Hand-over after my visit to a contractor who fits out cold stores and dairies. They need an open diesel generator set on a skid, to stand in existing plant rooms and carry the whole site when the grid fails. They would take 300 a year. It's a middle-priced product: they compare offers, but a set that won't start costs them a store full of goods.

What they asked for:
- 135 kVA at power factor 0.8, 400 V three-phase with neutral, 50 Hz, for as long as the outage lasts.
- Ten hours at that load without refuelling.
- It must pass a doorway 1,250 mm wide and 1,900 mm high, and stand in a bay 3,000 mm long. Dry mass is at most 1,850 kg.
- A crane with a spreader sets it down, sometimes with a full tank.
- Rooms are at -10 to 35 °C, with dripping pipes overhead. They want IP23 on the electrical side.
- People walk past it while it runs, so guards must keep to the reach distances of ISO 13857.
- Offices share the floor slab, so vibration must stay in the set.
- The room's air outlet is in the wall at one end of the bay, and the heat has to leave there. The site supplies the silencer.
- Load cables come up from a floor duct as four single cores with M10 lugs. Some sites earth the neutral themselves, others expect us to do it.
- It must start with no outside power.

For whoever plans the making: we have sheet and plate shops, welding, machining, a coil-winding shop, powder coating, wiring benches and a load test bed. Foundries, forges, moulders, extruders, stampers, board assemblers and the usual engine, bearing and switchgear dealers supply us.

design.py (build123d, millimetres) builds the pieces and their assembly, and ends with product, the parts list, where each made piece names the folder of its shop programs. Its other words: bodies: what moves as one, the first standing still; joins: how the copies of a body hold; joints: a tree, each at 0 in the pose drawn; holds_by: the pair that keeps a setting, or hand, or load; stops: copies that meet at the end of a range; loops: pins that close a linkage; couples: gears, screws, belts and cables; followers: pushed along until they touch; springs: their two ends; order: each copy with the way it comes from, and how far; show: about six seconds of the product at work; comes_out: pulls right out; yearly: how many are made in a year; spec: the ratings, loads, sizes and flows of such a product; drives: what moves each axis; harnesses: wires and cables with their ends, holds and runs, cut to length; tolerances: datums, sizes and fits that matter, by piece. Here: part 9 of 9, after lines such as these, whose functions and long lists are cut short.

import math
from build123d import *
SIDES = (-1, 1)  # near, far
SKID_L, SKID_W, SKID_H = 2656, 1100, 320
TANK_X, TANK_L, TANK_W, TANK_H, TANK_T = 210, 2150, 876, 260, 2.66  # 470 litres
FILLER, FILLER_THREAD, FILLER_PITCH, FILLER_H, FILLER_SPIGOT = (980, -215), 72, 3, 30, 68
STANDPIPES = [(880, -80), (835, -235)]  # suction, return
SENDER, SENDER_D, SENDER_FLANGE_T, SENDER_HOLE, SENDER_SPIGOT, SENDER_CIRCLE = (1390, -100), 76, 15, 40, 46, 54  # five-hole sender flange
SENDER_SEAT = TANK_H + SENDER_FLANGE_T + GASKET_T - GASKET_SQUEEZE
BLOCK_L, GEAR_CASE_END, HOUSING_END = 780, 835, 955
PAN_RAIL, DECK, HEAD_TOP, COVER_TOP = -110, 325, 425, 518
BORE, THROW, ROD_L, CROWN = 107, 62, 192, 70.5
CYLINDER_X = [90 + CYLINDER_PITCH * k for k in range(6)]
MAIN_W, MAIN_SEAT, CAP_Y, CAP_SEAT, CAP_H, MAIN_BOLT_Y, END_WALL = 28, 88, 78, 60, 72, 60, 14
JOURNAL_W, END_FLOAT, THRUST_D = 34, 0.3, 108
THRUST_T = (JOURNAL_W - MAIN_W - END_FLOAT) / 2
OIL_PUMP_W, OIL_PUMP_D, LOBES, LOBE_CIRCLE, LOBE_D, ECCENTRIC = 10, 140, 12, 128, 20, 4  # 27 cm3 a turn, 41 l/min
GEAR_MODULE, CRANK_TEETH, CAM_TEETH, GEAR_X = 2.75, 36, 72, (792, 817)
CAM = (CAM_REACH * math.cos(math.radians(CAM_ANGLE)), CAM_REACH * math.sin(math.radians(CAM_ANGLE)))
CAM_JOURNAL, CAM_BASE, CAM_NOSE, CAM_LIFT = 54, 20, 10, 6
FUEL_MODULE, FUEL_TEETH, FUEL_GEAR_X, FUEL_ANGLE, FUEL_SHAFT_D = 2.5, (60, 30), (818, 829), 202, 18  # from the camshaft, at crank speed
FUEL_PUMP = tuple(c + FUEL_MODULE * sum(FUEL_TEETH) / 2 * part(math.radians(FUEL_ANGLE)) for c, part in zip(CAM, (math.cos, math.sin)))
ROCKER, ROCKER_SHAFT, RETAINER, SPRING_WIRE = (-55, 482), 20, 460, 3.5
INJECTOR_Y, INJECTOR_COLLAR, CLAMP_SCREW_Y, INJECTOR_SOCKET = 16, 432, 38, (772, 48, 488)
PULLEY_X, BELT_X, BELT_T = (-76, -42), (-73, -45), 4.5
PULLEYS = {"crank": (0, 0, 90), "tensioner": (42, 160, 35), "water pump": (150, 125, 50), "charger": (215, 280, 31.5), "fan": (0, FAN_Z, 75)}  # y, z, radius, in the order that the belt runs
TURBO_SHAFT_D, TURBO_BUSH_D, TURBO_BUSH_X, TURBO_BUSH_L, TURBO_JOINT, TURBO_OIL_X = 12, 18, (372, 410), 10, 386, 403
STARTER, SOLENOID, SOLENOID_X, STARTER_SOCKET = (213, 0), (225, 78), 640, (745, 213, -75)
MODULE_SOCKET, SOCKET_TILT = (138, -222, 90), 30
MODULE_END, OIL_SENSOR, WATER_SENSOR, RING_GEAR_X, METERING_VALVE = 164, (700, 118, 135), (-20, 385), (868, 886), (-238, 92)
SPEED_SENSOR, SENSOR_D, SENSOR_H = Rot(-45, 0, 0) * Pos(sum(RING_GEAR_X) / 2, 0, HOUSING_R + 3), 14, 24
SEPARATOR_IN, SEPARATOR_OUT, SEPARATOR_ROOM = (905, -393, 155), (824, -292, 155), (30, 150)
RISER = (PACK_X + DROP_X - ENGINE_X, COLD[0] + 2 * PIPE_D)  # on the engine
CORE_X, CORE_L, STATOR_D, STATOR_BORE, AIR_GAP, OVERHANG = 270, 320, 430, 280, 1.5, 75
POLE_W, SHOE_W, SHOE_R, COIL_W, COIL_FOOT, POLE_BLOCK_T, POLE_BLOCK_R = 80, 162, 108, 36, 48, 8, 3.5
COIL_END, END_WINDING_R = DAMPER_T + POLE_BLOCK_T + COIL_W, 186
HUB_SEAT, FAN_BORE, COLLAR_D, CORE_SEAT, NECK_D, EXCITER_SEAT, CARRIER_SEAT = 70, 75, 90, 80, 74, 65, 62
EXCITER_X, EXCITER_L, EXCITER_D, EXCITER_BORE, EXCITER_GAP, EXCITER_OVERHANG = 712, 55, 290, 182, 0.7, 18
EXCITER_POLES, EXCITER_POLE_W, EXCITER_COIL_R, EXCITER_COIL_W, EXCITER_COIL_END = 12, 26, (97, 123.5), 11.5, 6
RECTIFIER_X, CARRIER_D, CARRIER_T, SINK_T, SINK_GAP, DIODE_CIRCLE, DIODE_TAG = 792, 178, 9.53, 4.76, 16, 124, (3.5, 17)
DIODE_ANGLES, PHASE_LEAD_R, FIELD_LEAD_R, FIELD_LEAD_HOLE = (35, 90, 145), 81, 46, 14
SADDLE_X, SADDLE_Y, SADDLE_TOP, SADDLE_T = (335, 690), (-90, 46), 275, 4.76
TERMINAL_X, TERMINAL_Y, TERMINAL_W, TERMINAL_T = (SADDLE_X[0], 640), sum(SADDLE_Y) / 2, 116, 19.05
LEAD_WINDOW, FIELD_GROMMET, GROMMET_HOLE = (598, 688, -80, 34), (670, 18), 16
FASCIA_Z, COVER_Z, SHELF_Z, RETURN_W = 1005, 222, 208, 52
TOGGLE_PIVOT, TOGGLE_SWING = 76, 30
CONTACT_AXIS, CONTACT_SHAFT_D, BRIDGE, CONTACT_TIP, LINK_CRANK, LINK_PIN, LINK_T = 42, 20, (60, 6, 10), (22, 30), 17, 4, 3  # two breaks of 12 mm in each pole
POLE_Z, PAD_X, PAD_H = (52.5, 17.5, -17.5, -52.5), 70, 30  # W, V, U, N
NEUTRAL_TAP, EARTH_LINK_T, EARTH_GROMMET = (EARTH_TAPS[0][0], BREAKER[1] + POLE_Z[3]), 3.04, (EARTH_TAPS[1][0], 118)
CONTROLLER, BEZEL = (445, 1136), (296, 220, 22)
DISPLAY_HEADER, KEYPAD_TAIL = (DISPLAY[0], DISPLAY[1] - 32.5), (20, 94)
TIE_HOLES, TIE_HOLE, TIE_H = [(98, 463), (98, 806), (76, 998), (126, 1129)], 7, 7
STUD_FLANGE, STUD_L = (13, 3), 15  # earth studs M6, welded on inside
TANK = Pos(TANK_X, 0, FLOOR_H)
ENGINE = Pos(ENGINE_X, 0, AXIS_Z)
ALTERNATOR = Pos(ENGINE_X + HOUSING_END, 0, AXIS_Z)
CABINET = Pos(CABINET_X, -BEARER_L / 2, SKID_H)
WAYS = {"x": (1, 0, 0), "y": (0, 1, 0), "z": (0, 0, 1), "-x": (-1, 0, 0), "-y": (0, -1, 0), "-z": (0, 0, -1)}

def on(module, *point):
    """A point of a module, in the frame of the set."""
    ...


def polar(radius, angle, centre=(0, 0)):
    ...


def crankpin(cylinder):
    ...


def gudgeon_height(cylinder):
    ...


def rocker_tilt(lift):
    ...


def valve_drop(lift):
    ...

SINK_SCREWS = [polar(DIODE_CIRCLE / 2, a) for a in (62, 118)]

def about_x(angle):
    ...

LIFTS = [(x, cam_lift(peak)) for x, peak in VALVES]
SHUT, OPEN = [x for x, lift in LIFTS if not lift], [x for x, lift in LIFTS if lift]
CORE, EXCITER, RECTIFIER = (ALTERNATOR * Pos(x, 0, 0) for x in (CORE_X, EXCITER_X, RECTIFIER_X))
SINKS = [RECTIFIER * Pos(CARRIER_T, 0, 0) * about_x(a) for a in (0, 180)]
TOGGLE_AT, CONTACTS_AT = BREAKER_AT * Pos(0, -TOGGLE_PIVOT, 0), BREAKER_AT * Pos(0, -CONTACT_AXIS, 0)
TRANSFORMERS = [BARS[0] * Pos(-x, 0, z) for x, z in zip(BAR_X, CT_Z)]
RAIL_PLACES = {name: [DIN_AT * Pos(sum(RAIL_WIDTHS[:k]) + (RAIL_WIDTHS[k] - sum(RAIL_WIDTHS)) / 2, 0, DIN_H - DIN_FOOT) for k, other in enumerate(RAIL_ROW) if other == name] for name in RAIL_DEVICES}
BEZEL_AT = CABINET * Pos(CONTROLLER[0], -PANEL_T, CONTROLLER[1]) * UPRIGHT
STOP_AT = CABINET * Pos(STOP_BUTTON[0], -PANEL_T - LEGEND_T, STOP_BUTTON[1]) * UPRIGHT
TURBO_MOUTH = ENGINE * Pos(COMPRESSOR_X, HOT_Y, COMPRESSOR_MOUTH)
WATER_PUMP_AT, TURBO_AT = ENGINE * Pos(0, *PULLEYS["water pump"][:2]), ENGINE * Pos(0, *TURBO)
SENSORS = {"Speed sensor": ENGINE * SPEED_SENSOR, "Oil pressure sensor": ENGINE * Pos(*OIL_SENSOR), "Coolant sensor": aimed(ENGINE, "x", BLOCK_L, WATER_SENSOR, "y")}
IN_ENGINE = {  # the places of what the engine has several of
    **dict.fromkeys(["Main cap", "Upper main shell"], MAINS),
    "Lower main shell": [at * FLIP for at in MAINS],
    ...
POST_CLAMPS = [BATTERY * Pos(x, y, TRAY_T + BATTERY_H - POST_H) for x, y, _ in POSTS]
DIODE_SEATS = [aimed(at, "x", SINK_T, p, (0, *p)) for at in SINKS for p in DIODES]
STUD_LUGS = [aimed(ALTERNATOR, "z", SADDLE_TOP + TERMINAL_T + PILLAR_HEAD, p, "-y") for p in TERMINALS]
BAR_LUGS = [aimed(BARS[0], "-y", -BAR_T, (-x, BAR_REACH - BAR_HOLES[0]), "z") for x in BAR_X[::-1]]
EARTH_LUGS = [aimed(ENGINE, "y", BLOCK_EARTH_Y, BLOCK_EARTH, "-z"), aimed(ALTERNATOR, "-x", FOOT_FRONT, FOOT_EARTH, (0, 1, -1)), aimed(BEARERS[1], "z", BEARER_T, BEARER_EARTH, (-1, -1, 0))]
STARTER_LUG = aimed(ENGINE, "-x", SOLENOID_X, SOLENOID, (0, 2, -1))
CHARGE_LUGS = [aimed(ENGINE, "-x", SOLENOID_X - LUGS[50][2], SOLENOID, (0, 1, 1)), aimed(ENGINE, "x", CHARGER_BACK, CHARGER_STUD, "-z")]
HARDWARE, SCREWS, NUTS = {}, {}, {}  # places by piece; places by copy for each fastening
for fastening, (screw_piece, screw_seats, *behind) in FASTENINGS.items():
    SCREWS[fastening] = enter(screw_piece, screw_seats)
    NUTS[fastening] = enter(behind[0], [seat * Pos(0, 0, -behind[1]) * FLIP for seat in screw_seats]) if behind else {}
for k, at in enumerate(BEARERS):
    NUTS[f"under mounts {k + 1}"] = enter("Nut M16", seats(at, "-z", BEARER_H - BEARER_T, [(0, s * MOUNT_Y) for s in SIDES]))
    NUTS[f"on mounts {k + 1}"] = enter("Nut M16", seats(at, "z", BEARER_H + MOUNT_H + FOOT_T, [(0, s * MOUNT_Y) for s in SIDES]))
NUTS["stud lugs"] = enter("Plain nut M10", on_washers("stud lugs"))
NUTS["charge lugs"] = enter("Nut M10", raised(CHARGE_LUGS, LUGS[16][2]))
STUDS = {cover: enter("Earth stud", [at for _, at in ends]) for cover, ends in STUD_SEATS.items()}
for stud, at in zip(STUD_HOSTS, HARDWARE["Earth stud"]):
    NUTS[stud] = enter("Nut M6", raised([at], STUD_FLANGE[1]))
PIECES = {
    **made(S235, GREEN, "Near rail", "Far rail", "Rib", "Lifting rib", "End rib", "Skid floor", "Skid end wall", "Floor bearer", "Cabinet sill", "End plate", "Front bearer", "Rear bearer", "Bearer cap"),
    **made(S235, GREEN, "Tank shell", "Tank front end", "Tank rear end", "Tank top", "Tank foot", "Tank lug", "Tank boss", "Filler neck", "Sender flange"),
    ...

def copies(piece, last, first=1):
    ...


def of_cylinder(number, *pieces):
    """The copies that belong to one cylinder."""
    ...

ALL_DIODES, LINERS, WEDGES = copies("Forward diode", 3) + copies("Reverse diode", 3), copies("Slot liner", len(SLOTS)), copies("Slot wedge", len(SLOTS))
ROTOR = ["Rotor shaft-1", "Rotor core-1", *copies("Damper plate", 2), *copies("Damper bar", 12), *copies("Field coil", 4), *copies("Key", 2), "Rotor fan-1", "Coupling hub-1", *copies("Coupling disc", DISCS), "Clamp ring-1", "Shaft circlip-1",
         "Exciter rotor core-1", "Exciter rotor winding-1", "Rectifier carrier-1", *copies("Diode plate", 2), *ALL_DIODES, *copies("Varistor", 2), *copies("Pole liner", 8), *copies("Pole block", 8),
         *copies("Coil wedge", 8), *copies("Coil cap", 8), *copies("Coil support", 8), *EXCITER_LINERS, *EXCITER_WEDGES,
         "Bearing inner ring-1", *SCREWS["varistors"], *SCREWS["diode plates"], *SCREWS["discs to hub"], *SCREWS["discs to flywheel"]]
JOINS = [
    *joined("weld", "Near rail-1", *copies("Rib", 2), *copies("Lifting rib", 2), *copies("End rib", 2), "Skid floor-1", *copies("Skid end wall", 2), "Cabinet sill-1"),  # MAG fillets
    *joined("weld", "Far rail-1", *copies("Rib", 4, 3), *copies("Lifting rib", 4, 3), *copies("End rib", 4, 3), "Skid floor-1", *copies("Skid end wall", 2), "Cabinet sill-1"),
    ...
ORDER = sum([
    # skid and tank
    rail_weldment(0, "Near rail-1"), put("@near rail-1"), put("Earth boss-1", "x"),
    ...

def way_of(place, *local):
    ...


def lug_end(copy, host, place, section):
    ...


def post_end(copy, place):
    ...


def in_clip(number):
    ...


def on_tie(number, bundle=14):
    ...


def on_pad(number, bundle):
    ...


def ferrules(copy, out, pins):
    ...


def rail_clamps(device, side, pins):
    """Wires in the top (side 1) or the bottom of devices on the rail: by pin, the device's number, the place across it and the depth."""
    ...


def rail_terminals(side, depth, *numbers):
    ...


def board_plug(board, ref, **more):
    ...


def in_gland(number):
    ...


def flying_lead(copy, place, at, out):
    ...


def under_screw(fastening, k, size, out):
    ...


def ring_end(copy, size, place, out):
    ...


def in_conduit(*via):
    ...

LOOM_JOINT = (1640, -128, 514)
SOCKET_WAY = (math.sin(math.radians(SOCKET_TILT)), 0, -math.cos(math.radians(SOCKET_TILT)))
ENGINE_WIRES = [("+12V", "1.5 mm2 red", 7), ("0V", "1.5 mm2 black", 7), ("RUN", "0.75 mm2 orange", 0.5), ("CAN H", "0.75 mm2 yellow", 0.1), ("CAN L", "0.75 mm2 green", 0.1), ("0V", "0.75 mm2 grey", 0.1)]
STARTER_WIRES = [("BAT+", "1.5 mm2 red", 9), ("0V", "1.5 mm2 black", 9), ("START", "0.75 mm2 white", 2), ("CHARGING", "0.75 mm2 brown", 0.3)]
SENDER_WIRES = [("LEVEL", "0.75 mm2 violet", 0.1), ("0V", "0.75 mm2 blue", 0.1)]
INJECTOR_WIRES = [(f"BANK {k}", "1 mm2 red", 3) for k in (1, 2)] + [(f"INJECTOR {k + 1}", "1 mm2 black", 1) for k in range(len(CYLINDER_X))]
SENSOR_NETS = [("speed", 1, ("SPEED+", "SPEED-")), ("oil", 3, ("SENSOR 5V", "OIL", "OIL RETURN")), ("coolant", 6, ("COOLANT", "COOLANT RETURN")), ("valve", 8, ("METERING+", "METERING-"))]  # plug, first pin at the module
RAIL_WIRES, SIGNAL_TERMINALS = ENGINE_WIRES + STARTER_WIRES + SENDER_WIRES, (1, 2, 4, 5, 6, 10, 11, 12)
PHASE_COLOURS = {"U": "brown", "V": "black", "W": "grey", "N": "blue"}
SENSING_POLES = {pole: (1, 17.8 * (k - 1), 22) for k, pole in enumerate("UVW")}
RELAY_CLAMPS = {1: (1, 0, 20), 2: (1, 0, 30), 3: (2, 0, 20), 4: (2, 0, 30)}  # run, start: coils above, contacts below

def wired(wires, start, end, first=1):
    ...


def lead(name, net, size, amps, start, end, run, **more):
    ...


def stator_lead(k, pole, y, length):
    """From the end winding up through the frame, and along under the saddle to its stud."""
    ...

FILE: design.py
def diode_lead(k):
    """Each phase of the exciter has a lead to a forward diode and one to a reverse diode."""
    seat, spoke = DIODE_SEATS[k], EXCITER * about_x(DIODE_ANGLES[k % 3] + 180 * (k // 3))
    start = flying_lead("Exciter rotor winding-1", spoke, (EXCITER_L + EXCITER_OVERHANG, PHASE_LEAD_R, 0), (1, 0, 0))
    end = {"on": ALL_DIODES[k], "by": "solder", "at": on(seat, DIODE_TAG[0], 0, DIODE_TAG[1]), "out": way_of(seat, 1, 0, 0)}
    return lead(f"Diode lead {k + 1}", f"EXCITER {'UVW'[k % 3]}", "2.5 mm2 silicone black", 26, start, end, ["a", 47, "b"], after="@rectifier")


def coil_end(pole, across, radius):
    return flying_lead(f"Field coil-{pole + 1}", CORE * about_x(90 * pole), (CORE_L + COIL_END, across, radius), (1, 0, 0))


def field_lead(k, sign, colour, pole, across, length):
    """From a diode plate through the carrier, bedded in resin in the exciter's core, and under a glass band on the shaft to a field coil."""
    side, hole = ALTERNATOR * about_x(180 * k), on(SINKS[k], SINK_T, FIELD_LEAD_R - 4, 0)
    screw = SINKS[k] * Plane((SINK_T, *SINK_SCREWS[0]), z_dir=WAYS["x"]).location
    band = {"by": "tape", "on": "Rotor shaft-1", "at": on(side, EXCITER_X - 28, NECK_D / 2 + 3.5, 0), "along": WAYS["x"]}
    resin = {"by": "glue", "on": "Exciter rotor core-1", "after": "@exciter rotor", "at": on(side, EXCITER_X + EXCITER_L - 2, FIELD_LEAD_R + 1.5, 0), "along": WAYS["x"]}
    return lead(f"Field lead {sign}", f"FIELD{sign}", f"6 mm2 silicone {colour}", 45, ring_end(f"Diode plate-{k + 1}", 6, screw, (hole - screw.position).normalized()), coil_end(pole, across, COIL_FOOT + 5),
                ["a", 88, on(side, RECTIFIER_X, FIELD_LEAD_R, 0), "resin", 83, "band", length, "b"], holds={"resin": resin, "band": band}, after="@rectifier")


def earth_strap(cover, out, length, after, *through):
    """Its slack lets the cover be held off while the nut is undone."""
    ends = [ring_end(stud, 6, at * Pos(0, 0, STUD_FLANGE[1]), out) for stud, at in STUDS[cover].items()]
    return lead(f"{cover[:-2]} earth", "PE", "6 mm2 flex green-yellow", 0, *ends, ["a", length, *[on(CABINET, *point) for point in through], "b"], after=after)


def sensor_plug(name, pins):
    place = SENSORS[name]
    return {"on": f"{name}-1", "by": f"Superseal {pins}", "at": on(place, 0, 0, SENSOR_H), "out": way_of(place, 0, 0, 1), "row": way_of(place, 1, 0, 0), "keyed": "each branch reaches only its own sensor"}


def on_saddle(number, bundle=13):
    place = IN_ENGINE["Loom saddle"][number - 1]
    return {"tie": f"Loom saddle-{number}", "at": on(place, 0, 0, TIE_H + bundle / 2), "along": way_of(place, 0, 1, 0)}


HARNESSES = [
    *[stator_lead(k, *row) for k, row in enumerate((("N", -69, 278), ("U", 2, 213), ("V", -48, 158), ("W", TERMINAL_Y, 114)))],
    *[diode_lead(k) for k in range(6)],
    field_lead(0, "+", "red", 3, 0, 51), field_lead(1, "-", "black", 2, 24, 84),
    *[lead(f"Pole link {k + 1}", f"FIELD {k + 1}", "6 mm2 silicone black", 45, coil_end(pole, -26, COIL_FOOT + 8), coil_end((pole + 1) % 4, 26, COIL_FOOT + 8), ["a", 69, "b"], after="Field coil-4") for k, pole in enumerate((3, 0, 1))],
    lead("Cabinet earth", "PE", "35 mm2 flex green-yellow", 0, under_screw("earth leads", 0, 8, "-z"), under_screw("cabinet earth", 0, 8, "x"),
         ["a", 235, on(CABINET, *EARTH_GROMMET, SHELF_Z), "b"], after="@cabinet"),
    earth_strap("Fascia-1", "-x", 230, "@cabinet", (170, 79, 1222)),
    earth_strap("Breaker cover-1", "-z", 220, "@cabinet", (195, 65, 345)),
    earth_strap("Lower cover-1", "x", 260, "@cabinet", (205, 79, 170)),
    earth_strap("Link cover-1", "-z", 280, "@cabinet", (580, 500, 820)),

    {"name": "Control loom", "after": "@cabinet",
     "ends": {"rail": {"on": "Rail terminal-6", "by": "ferrule", "at": on(RAIL_PLACES["Rail terminal"][5], 3.1, 23.85, 22), "out": WAYS["z"], "row": WAYS["x"], "pitch": 6.2},
              "joint": {"by": "Deutsch 6", "at": LOOM_JOINT, "out": WAYS["x"], "row": WAYS["y"], "mates": "Engine loom.joint", "fitted_in_place": True},
              "starter": {"on": "Starter-1", "by": "Deutsch 4", "at": on(ENGINE, *STARTER_SOCKET), "out": WAYS["-z"], "row": WAYS["x"], "fitted_in_place": True},
              "sender": {"on": "Level sender-1", "by": "lead", "at": on(TANK, SENDER[0], SENDER[1] + 18, SENDER_SEAT + 11), "out": WAYS["y"], "row": WAYS["x"]}},
     "holds": {**{f"t{k}": on_tie(k) for k in (1, 2, 3, 5, 6, 7, 8)}, **{f"p{k}": on_pad(k, 14) for k in (7, 8, 9)}, "g1": in_gland(1), "g2": in_gland(2), "c1": in_clip(1), "c2": in_clip(2), "c6": in_clip(6),
               "y1": {"at": on(CABINET, 42, 80, 410), "along": WAYS["z"]}, "y2": {"at": (1550, 118, 515), "along": (-1, 0.8, 0.5)}},
     "runs": [{"via": ["rail", 160, "t5", 131, "t6", 131, "t7", 131, "t8", 140, "t3", 98, "p7", 98, "t2", 115, "p8", 115, "p9", 116, "t1", 70, "y1"], "cover": "ties"},
              {"via": ["y1", 95, "g1"], "cover": "ties"}, {"via": ["y1", 205, (1885, -435, 640), "g2"], "cover": "ties"},
              in_conduit("g1", 345, (1760, -380, 640), (1790, -290, 565), "c1", 106, "joint"),
              in_conduit("g2", 345, (1765, -375, 545), (1815, -260, 520), "c2", 375, (1660, -20, 490), "y2", 132, "c6", 184, "starter"),
              {"via": ["y2", 400, (1572, 100, 400), (1580, 70, 305), "sender"], "cover": "conduit 10"}],
     "wires": wired(ENGINE_WIRES, "rail", "joint") + wired(STARTER_WIRES, "rail", "starter", 7) + wired(SENDER_WIRES, "rail", "sender", 11)},
    {"name": "Engine loom", "after": "@cabinet",
     "ends": {"joint": {"by": "Deutsch 6", "at": LOOM_JOINT, "out": WAYS["-x"], "row": WAYS["y"], "mates": "Control loom.joint"},
              "module": {"on": "Engine module-1", "by": "Deutsch 12", "at": on(ENGINE, *MODULE_SOCKET), "out": SOCKET_WAY, "row": Vector(SOCKET_WAY).cross(Vector(WAYS["y"]))}},
     "holds": {f"c{k}": in_clip(k) for k in (3, 4, 5)},
     "runs": [in_conduit("joint", 176, "c5", 168, "c4", 352, "c3", 355, (850, -222, 670), "module")],
     "wires": wired(ENGINE_WIRES, "joint", "module")},
    {"name": "Sensor loom", "after": "Engine block-1",
     "ends": {**{name: {"on": "Engine module-1", "by": f"Deutsch {pins}", "at": on(ENGINE, MODULE_END, -162, z), "out": WAYS["x"], "row": WAYS["z"], "keyed": "key B"} for name, pins, z in (("drive", 8, 265), ("sense", 12, 215))},
              "injectors": {"on": "Injector carrier-1", "by": "Deutsch 8", "at": on(ENGINE, *INJECTOR_SOCKET), "out": WAYS["x"], "row": WAYS["y"]},
              "valve": {"on": "Fuel pump-1", "by": "Superseal 2", "at": on(ENGINE, 684, METERING_VALVE[0], METERING_VALVE[1] + 14), "out": WAYS["z"], "row": WAYS["x"]},
              "speed": sensor_plug("Speed sensor", 2), "oil": sensor_plug("Oil pressure sensor", 3), "coolant": sensor_plug("Coolant sensor", 2)},
     "holds": {f"s{k + 1}": on_saddle(k + 1) for k in range(len(IN_ENGINE["Loom saddle"]))},
     "runs": [{"via": via, "cover": "green braid"} for via in (["drive", 140, "s1"], ["sense", 180, "s1"], ["s1", 146, "s2", 146, "s3", 146, "s4", 130, "s5", 141, "s6"], ["s3", 285, "valve"],
                                                               ["s5", 110, "coolant"], ["s6", 100, "s7", 115, "injectors"], ["s6", 240, "speed"], ["s6", 120, "s8", 115, "oil"])],
     "wires": wired(INJECTOR_WIRES, "drive", "injectors") + [wire for end, first, nets in SENSOR_NETS for wire in wired([(net, "0.75 mm2 white", 1.5 if end == "valve" else 0.02) for net in nets], "sense", end, first)]},
    {"name": "Regulator loom", "after": "Power lug-8",
     "ends": {**{pole: ring_end(stud, 10, seat, "y") for pole, stud, seat in zip("NUVW", SCREWS["terminals"], NUTS["stud lugs"].values())},
              **{name: flying_lead(f"Exciter field coil-{k + 1}", EXCITER * about_x(360 * k / EXCITER_POLES), (-EXCITER_COIL_END - EXCITER_COIL_W, 0, sum(EXCITER_COIL_R) / 2), (-1, 0, 0)) for name, k in (("first", 0), ("last", EXCITER_POLES - 1))},
              "supply": board_plug("Regulator", "J1"), "field": board_plug("Regulator", "J2")},
     "holds": {**{f"p{k}": on_pad(k, 9) for k in range(1, 7)}, "lacing": {"by": "tape", "on": "Stator winding-1", "after": "Saddle grommet-1", "at": on(CORE, CORE_L + OVERHANG + 3, FIELD_GROMMET[1], 165), "along": WAYS["z"]}},
     "runs": [["first", 75, "lacing"], ["last", 100, "lacing"], {"via": ["lacing", 210, on(ALTERNATOR, *FIELD_GROMMET, SADDLE_TOP + 10), "p5"], "cover": "sleeve"},
              {"via": ["p5", 66, "p4", 56, "p3", 56, "p2", 56, "p1", 135, "p6"], "cover": "ties"}, *[[pole, 47, f"p{k + 1}"] for k, pole in enumerate("NUVW")], ["p6", 130, "supply"], ["p6", 120, "field"]],
     "wires": [*[[pole, f"{pole}.1", f"supply.{2 * k + 1}", f"1.5 mm2 600 V {PHASE_COLOURS[pole]}", 1] for k, pole in enumerate("UVWN")],
               ["F+", "first.1", "field.1", "1 mm2 silicone red", 2.5], ["F-", "last.1", "field.3", "1 mm2 silicone black", 2.5]]},
    {"name": "Sensing taps", "after": "@device rail",
     "ends": {**{pole: under_screw("sensing taps", k, 10, "x") for k, pole in enumerate("UVW")}, "breaker": rail_clamps("Sensing breaker", -1, SENSING_POLES)},
     "holds": {"y1": {"at": on(CABINET, 215, 78, 738), "along": WAYS["x"]}, "y2": {"at": on(CABINET, 270, 95, 745), "along": WAYS["x"]}, "t12": on_tie(12, 8)},
     "runs": [["U", 100, on(CABINET, 160, 80, 735), "y1"], ["V", 45, "y1"], ["W", 44, "y2"], {"via": ["y1", 61, "y2", 75, "t12", 90, "breaker"], "cover": "sleeve"}],
     "wires": [[pole, f"{pole}.1", f"breaker.{pole}", f"2.5 mm2 600 V {PHASE_COLOURS[pole]}", 0.1] for pole in "UVW"]},
    {"name": "Sensing loom", "after": "@control panel", "ends": {"breaker": rail_clamps("Sensing breaker", 1, SENSING_POLES), "board": board_plug("Control", "J4")},
     "runs": [{"via": ["breaker", 210, "board"], "cover": "sleeve"}],
     "wires": [[f"SENSE {pole}", f"breaker.{pole}", f"board.{2 * k + 1}", f"1 mm2 600 V {PHASE_COLOURS[pole]}", 0.1] for k, pole in enumerate("UVW")]},
    {"name": "Transformer loom", "after": "@device rail",
     "ends": {**{pole: ferrules(f"Current transformer-{k + 1}", "z", {"S1": on(at, -5, -42, 30), "S2": on(at, 5, -42, 30)}) for k, (pole, at) in enumerate(zip("WVU", TRANSFORMERS))}, "board": board_plug("Control", "J3", after="@control panel")},
     "holds": {"y1": {"at": on(CABINET, 205, 62, 722), "along": WAYS["x"]}, "y2": {"at": on(CABINET, 260, 80, 700), "along": WAYS["x"]}, **{f"t{k}": on_tie(k, 11) for k in (9, 10, 11)}, **{f"p{k}": on_pad(k, 11) for k in (10, 11, 12)}},
     "runs": [["U", 155, on(CABINET, 130, 55, 715), "y1"], ["V", 53, "y1"], ["W", 75, "y2"], {"via": ["y1", 66, "y2", 80, "t9", 136, "t10", 131, "t11", 135, "p10", 111, "p11", 111, "p12", 205, on(CABINET, 580, 80, 1075), "board"], "cover": "ties"}],
     "wires": [wire for k, pole in enumerate("UVW") for wire in ([f"CT {pole}", f"{pole}.S1", f"board.{2 * k + 1}", f"2.5 mm2 {PHASE_COLOURS[pole]}", 4.3], ["VMID", f"{pole}.S2", f"board.{2 * k + 2}", "2.5 mm2 white", 4.3])]},
    {"name": "Signal loom", "after": "@device rail", "ends": {"rail": rail_terminals(-1, 22, *SIGNAL_TERMINALS), "board": board_plug("Control", "J1", after="@control panel")},
     "holds": {f"t{k}": on_tie(k, 10) for k in (13, 14)},
     "runs": [{"via": ["rail", 185, on(CABINET, 560, 120, 765), "t13", 116, "t14", 255, on(CABINET, 500, 75, 1030), "board"], "cover": "ties"}],
     "wires": [[RAIL_WIRES[k - 1][0], f"rail.{k}", f"board.{pin}", RAIL_WIRES[k - 1][1], 0.3] for pin, k in enumerate(SIGNAL_TERMINALS, 1)]},
    {"name": "Relay loom", "after": "@control panel", "ends": {"relays": rail_clamps("Relay", 1, RELAY_CLAMPS), "board": board_plug("Control", "J2")},
     "runs": [{"via": ["relays", 205, "board"], "cover": "ties"}],
     "wires": wired([(f"{relay} {net}", f"0.75 mm2 {colour}", 0.02) for relay in ("RUN", "START") for net, colour in (("FEED", "red"), ("COIL", "violet"))], "relays", "board")},
    {"name": "Stop loom", "after": "Stop button contacts-1",
     "ends": {**{name: ferrules("Stop button contacts-1", out, {str(k): on(STOP_AT, 5 * s, 19 * end, -39) for k, s in enumerate(SIDES, 1)}) for name, out, end in (("in", "z", 1), ("out", "-z", -1))}, "board": board_plug("Control", "J5")},
     "holds": {f"p{k}": on_pad(k, 7) for k in (13, 14)},
     "runs": [["in", 110, "p13"], ["out", 110, "p13"], {"via": ["p13", 111, "p14", 90, "board"], "cover": "ties"}],
     "wires": [wire for k, relay in enumerate(("RUN", "START"), 1) for wire in (["VIN", f"board.{2 * k - 1}", f"in.{k}", "0.75 mm2 red", 0.02], [f"{relay} FEED", f"out.{k}", f"board.{2 * k}", "0.75 mm2 yellow", 0.02])]},
    {"name": "Battery feed", "after": "@device rail",
     "ends": {"rail": rail_terminals(1, 33, 7, 8), "charger": rail_clamps("Battery charger", 1, {"plus": (1, -3, 70), "minus": (1, 3, 70)}), "breaker": rail_clamps("Supply breaker", 1, {1: (1, 0, 40)})},
     "holds": {"y": {"at": on(CABINET, 480, 72, 965), "along": WAYS["x"]}},
     "runs": [["rail", 85, "y"], ["y", 49, "charger"], ["y", 105, "breaker"]],
     "wires": [["BAT+", "rail.7", "breaker.1", "1.5 mm2 red", 9], ["BAT+", "rail.7", "charger.plus", "1.5 mm2 red", 5], ["0V", "rail.8", "charger.minus", "1.5 mm2 black", 5]]},
    {"name": "Relay feed", "after": "@device rail",
     "ends": {"breaker": rail_clamps("Supply breaker", -1, {2: (1, 0, 40)}), "relays": rail_clamps("Relay", -1, RELAY_CLAMPS), "rail": rail_terminals(-1, 33, 1, 3, 9)},
     "holds": {"y": {"at": on(CABINET, 450, 105, 790), "along": WAYS["x"]}},
     "runs": [["breaker", 70, "y"], ["relays", 56, "y"], {"via": ["y", 90, "rail"], "cover": "ties"}],
     "wires": [["+12V", "breaker.2", "rail.1", "1.5 mm2 red", 9], ["+12V", "rail.1", "relays.1", "1.5 mm2 red", 2.5], ["RUN", "relays.2", "rail.3", "1.5 mm2 orange", 2.5],
               ["RUN", "rail.3", "relays.3", "1.5 mm2 orange", 2], ["START", "relays.4", "rail.9", "1.5 mm2 white", 2]]},
    lead("Return link", "0V", "1.5 mm2 black", 7, rail_clamps("Rail terminal", -1, {1: (8, 0, 11)}), rail_clamps("Rail terminal", -1, {1: (2, 0, 11)}), ["a", 51, "b"], after="@device rail"),
    {"name": "Charger mains", "after": "@device rail", "ends": {"rail": rail_terminals(-1, 33, 13, 14), "charger": rail_clamps("Battery charger", -1, {"L": (1, 4, 75), "N": (1, -4, 75)})},
     "runs": [{"via": ["rail", 155, "charger"], "cover": "sleeve"}],
     "wires": [["SITE L", "rail.13", "charger.L", "1.5 mm2 brown", 0.5], ["SITE N", "rail.14", "charger.N", "1.5 mm2 blue", 0.5]]},
    {"name": "Keypad tail", "after": "Control board-1", "ends": {"keys": {**flying_lead("Keypad-1", BEZEL_AT, (*KEYPAD_TAIL, BEZEL[2]), (0, 0, -1)), "row": WAYS["x"], "pitch": 1}, "board": {"board": "Control board-1", "ref": "J6"}},
     "runs": [["keys", 26, "board"]], "cables": [{"kind": "FFC 8-way 1.0 pitch", "from": "keys", "to": "board", "amps": 0.01}]},
    *[lead(f"Power cable {pole}", pole, f"95 mm2 silicone {PHASE_COLOURS[pole]}", 217, lug_end(f"Power lug-{k + 1}", list(SCREWS["terminals"])[k], STUD_LUGS[k], 95), lug_end(f"Power lug-{k + 5}", f"Busbar {pole}-1", BAR_LUGS[k], 95),
           ["a", 440, on(BAR_LUGS[k], 125, 0, -80), "b"], after="Power lug-8") for k, pole in enumerate("NUVW")],
    lead("Battery plus", "BAT+", "50 mm2 flex red", 60, post_end("Plus clamp-1", POST_CLAMPS[0]), lug_end("Cable lug-4", "Starter-1", STARTER_LUG, 50), ["a", 430, (1340, 255, 560), (1240, 310, 740), "b"]),
    lead("Battery minus", "0V", "50 mm2 flex black", 60, post_end("Minus clamp-1", POST_CLAMPS[1]), lug_end("Cable lug-1", "Engine block-1", EARTH_LUGS[0], 50), ["a", 285, (1105, 200, 520), "b"]),
    lead("Charge lead", "BAT+", "16 mm2 flex red", 50, lug_end("Charge lug-1", "Starter-1", CHARGE_LUGS[0], 16), lug_end("Charge lug-2", "Charging alternator-1", CHARGE_LUGS[1], 16),
         in_conduit("a", 455, (1060, 325, 930), "c7", 180, "b"), holds={"c7": in_clip(7)}),
    lead("Frame earth", "PE", "50 mm2 flex green-yellow", 0, lug_end("Cable lug-2", "Alternator foot-1", EARTH_LUGS[1], 50), lug_end("Cable lug-3", "Rear bearer-1", EARTH_LUGS[2], 50),
         {"via": ["a", 300, (1780, 285, 440), (1755, 298, 365), "b"], "cover": "sleeve"}),
]

CYLINDERS = range(1, 7)
GEAR = [(k + 1, x, lift) for k, (x, lift) in enumerate(LIFTS)]
VALVE_SPRINGS = {**dict(zip(SHUT, copies("Valve spring", len(SHUT)))), **dict(zip(OPEN, copies("Open valve spring", len(OPEN))))}
BELTED = {"fan": "Fan hub-1", "water pump": "Pump pulley-1", "charger": "Charger pulley-1", "tensioner": "Tensioner pulley-1"}
THRUST_FACES = [[s * THRUST_T / 2, 0, (MAIN_SEAT + THRUST_D) / 4] for s in SIDES]

product = {
    "name": "Open skid diesel generator set, 150 kVA",
    "yearly": 300,
    "pieces": PIECES,
    "bodies": {
        "frame": ["Near rail-1"],
        "crank": ["Crankshaft-1", "Crank gear-1", "Flywheel-1", "Crank pulley-1", "Inner oil rotor-1", *copies("Crank bolt", len(IN_ENGINE["Crank bolt"])), *ROTOR],
        **{f"rod {k}": of_cylinder(k, "Connecting rod", "Rod cap", "Upper rod shell", "Lower rod shell", "Rod bolt") for k in CYLINDERS},
        **{f"piston {k}": of_cylinder(k, "Piston", "Piston ring", "Gudgeon pin", "Gudgeon clip") for k in CYLINDERS},
        "camshaft": ["Camshaft-1", "Cam gear-1", "Fuel drive gear-1"],
        "fuel pump": ["Fuel pump gear-1"],
        "oil pump": ["Outer oil rotor-1"],
        "turbo": ["Turbine wheel-1", "Compressor wheel-1"],
        **{f"{name.lower()} {k}": [f"{name}-{k}"] for k, _, _ in GEAR for name in ("Push rod", "Rocker", "Valve")},
        "fan": ["Fan hub-1", "Fan-1", *SCREWS["fan"]],
        "water pump": ["Pump pulley-1", "Water pump rotor-1"],
        "tensioner": ["Tensioner pulley-1"],
        "charger": ["Charger pulley-1"],
        "toggle": ["Breaker toggle-1"],
        "link": ["Breaker link-1"],
        "contacts": ["Breaker shaft-1", *copies("Breaker bridge", len(POLE_Z))],
        "stop button": ["Stop button head-1"],
        "filler cap": ["Filler cap-1"],
    },
    "joins": JOINS,
    "joints": [
        {"name": "crank", "type": "hinge", "on": "frame", "moves": "crank", "at": on(ENGINE, BLOCK_L / 2, 0, 0), "axis": WAYS["x"]},
        *[{"name": f"rod {k}", "type": "hinge", "on": "crank", "moves": f"rod {k}", "at": on(ENGINE, x, *crankpin(k - 1)), "axis": WAYS["x"]} for k, x in zip(CYLINDERS, CYLINDER_X)],
        *[{"name": f"piston {k}", "type": "slide", "on": "frame", "moves": f"piston {k}", "at": on(ENGINE, x, 0, gudgeon_height(k - 1)), "axis": WAYS["z"], "range": [ROD_L + s * THROW - gudgeon_height(k - 1) for s in SIDES]} for k, x in zip(CYLINDERS, CYLINDER_X)],
        {"name": "camshaft", "type": "hinge", "on": "frame", "moves": "camshaft", "at": on(ENGINE, BLOCK_L / 2, *CAM), "axis": WAYS["x"]},
        {"name": "fuel pump", "type": "hinge", "on": "frame", "moves": "fuel pump", "at": on(ENGINE, BLOCK_L - 30, *FUEL_PUMP), "axis": WAYS["x"]},
        {"name": "oil pump", "type": "hinge", "on": "frame", "moves": "oil pump", "at": on(ENGINE, OIL_PUMP_W / 2, 0, -ECCENTRIC), "axis": WAYS["x"]},
        {"name": "turbo", "type": "hinge", "on": "frame", "moves": "turbo", "at": on(TURBO_AT, TURBO_OIL_X, 0, 0), "axis": WAYS["x"], "holds_by": "load"},  # the exhaust turns it
        *[{"name": f"{name} {k}", "type": kind, "on": "frame", "moves": f"{name} {k}", "at": on(ENGINE, x, *at), "axis": WAYS[axis], "range": sorted(travel(end) - travel(lift) for end in (0, CAM_LIFT))}
          for k, x, lift in GEAR for name, kind, at, axis, travel in (("push rod", "slide", (CAM[0], 180), "z", float), ("rocker", "hinge", ROCKER, "x", rocker_tilt), ("valve", "slide", (0, 410), "-z", valve_drop))],
        *[{"name": name, "type": "hinge", "on": "frame", "moves": name, "at": on(ENGINE, sum(BELT_X) / 2, *PULLEYS[name][:2]), "axis": WAYS["x"]} for name in BELTED],
        {"name": "breaker", "type": "hinge", "on": "frame", "moves": "toggle", "at": TOGGLE_AT.position, "axis": WAYS["-z"], "range": [0, TOGGLE_SWING], "holds_by": ["Breaker toggle-1", "Breaker case-1"]},
        {"name": "link", "type": "hinge", "on": "toggle", "moves": "link", "at": on(TOGGLE_AT, *polar(LINK_CRANK, TOGGLE_SWING / 2), LINK_T / 2), "axis": WAYS["z"], "range": [0, TOGGLE_SWING]},
        {"name": "contacts", "type": "hinge", "on": "frame", "moves": "contacts", "at": CONTACTS_AT.position, "axis": WAYS["-z"], "range": [0, TOGGLE_SWING]},
        {"name": "stop", "type": "slide", "on": "frame", "moves": "stop button", "at": on(STOP_AT, 0, 0, 39), "axis": WAYS["y"], "range": [0, 5], "holds_by": ["Stop button head-1", "Stop button body-1"]},
        {"name": "filler cap", "type": "screw", "on": "frame", "moves": "filler cap", "at": on(TANK, *FILLER, TANK_H + FILLER_H), "axis": WAYS["z"], "pitch": FILLER_PITCH, "range": [0, 1680], "comes_out": True},
    ],
    "stops": [
        *[{"joint": "breaker", "at": at, "between": ["Breaker toggle-1", "Breaker case-1"]} for at in (0, TOGGLE_SWING)],
        {"joint": "stop", "at": 5, "between": ["Stop button head-1", "Stop button body-1"]},
        {"joint": "filler cap", "at": 0, "between": ["Filler cap-1", "Filler neck-1"]},
    ],
    "loops": [
        *[{"between": [f"rod {k}", f"piston {k}"], "at": on(ENGINE, x, 0, gudgeon_height(k - 1)), "axis": WAYS["x"]} for k, x in zip(CYLINDERS, CYLINDER_X)],
        {"between": ["link", "contacts"], "at": on(CONTACTS_AT, *polar(LINK_CRANK, TOGGLE_SWING / 2), LINK_T / 2), "axis": WAYS["z"]},
    ],
    "couples": [
        {"follows": "camshaft", "drive": "crank", "ratio": -CRANK_TEETH / CAM_TEETH, "between": ["Cam gear-1", "Crank gear-1"]},
        {"follows": "fuel pump", "drive": "camshaft", "ratio": -FUEL_TEETH[0] / FUEL_TEETH[1], "between": ["Fuel pump gear-1", "Fuel drive gear-1"]},
        {"follows": "oil pump", "drive": "crank", "ratio": (LOBES - 1) / LOBES, "between": ["Outer oil rotor-1", "Inner oil rotor-1"]},
        *[{"follows": name, "drive": "crank", "between": [wheel, "Crank pulley-1"], "belt": "Belt-1", "crossed": name == "tensioner"} for name, wheel in BELTED.items()],
    ],
    "followers": [{"joint": f"{name.lower()} {k}", "between": [f"{name}-{k}", driver], "toward": toward}
                  for k, _, _ in GEAR for name, driver, toward in (("Push rod", "Camshaft-1", -1), ("Rocker", f"Push rod-{k}", 1), ("Valve", f"Rocker-{k}", -1))],
    "springs": [{"copy": VALVE_SPRINGS[x], "from": ["frame", on(ENGINE, x, 0, HEAD_TOP)], "to": [f"valve {k}", on(ENGINE, x, 0, RETAINER - valve_drop(lift))]} for k, x, lift in GEAR],
    "drives": [{"joint": "crank", "by": ["Engine block-1", "Crankshaft-1"], "rated": 860, "peak": 945, "speed": 9000, "brake": False}],  # 135 kW at 1500 rpm; a tenth more for an hour
    "tolerances": {"Thrust washer": {"datums": [THRUST_FACES[0]], "features": [{"at": THRUST_FACES[1], "place": 0.04}]}},  # as the bearing's maker finishes it
    "harnesses": HARNESSES,
    "order": ORDER,
    "show": [
        {"move": {"crank": 60, "turbo": 90}, "seconds": 0.7},
        {"move": {"crank": 120, "turbo": 210, "breaker": TOGGLE_SWING}, "seconds": 0.2, "steady": True},
        {"move": {"crank": 1380, "turbo": 2730}, "seconds": 4.2, "steady": True},
        {"move": {"crank": 1440, "turbo": 2880, "breaker": 0, "stop": 5}, "seconds": 0.9},
    ],
    "spec": {
        "size": [SKID_L, SKID_W, 1658],
        "grams": 1615000,  # dry: without fuel, oil and coolant; an estimate for this rating
        "loads": [{"joint": "crank", "newton_metres": 860}],
        "flows": [{"of": "air", "bar": 1.5, "in": on(TURBO_MOUTH, 0, 0, 10), "out": on(ENGINE, *RISER, COVER_TOP), "bore": 7},
                  {"of": "diesel", "bar": 0.3, "in": on(TANK, *STANDPIPES[0], 35), "out": on(ENGINE, *SEPARATOR_IN), "bore": 6}],
        "volts": 400, "amps": 217, "hz": 50, "watts": 120000, "ka": 2.2, "watts_lost": 9500, "cooling": "IC01", "ip": "IP23",
        "mates": [["Flywheel housing-1", "SAE housing 3"], ["Adaptor-1", "SAE adaptor 3"], ["Flywheel-1", "SAE flywheel 11.5"], ["Coupling disc-1", "SAE disc 11.5"],
                  ["Load bar U-1", "bar end 25"], ["Load bar N-1", "bar end 25"], ["Device rail-1", "DIN rail"], ["Sensing breaker-1", "DIN foot"], ["Fascia-1", "22 mm hole"],
                  ["Left side-1", "gland hole M25"], ["Battery-1", "battery post +"]],
    },
}
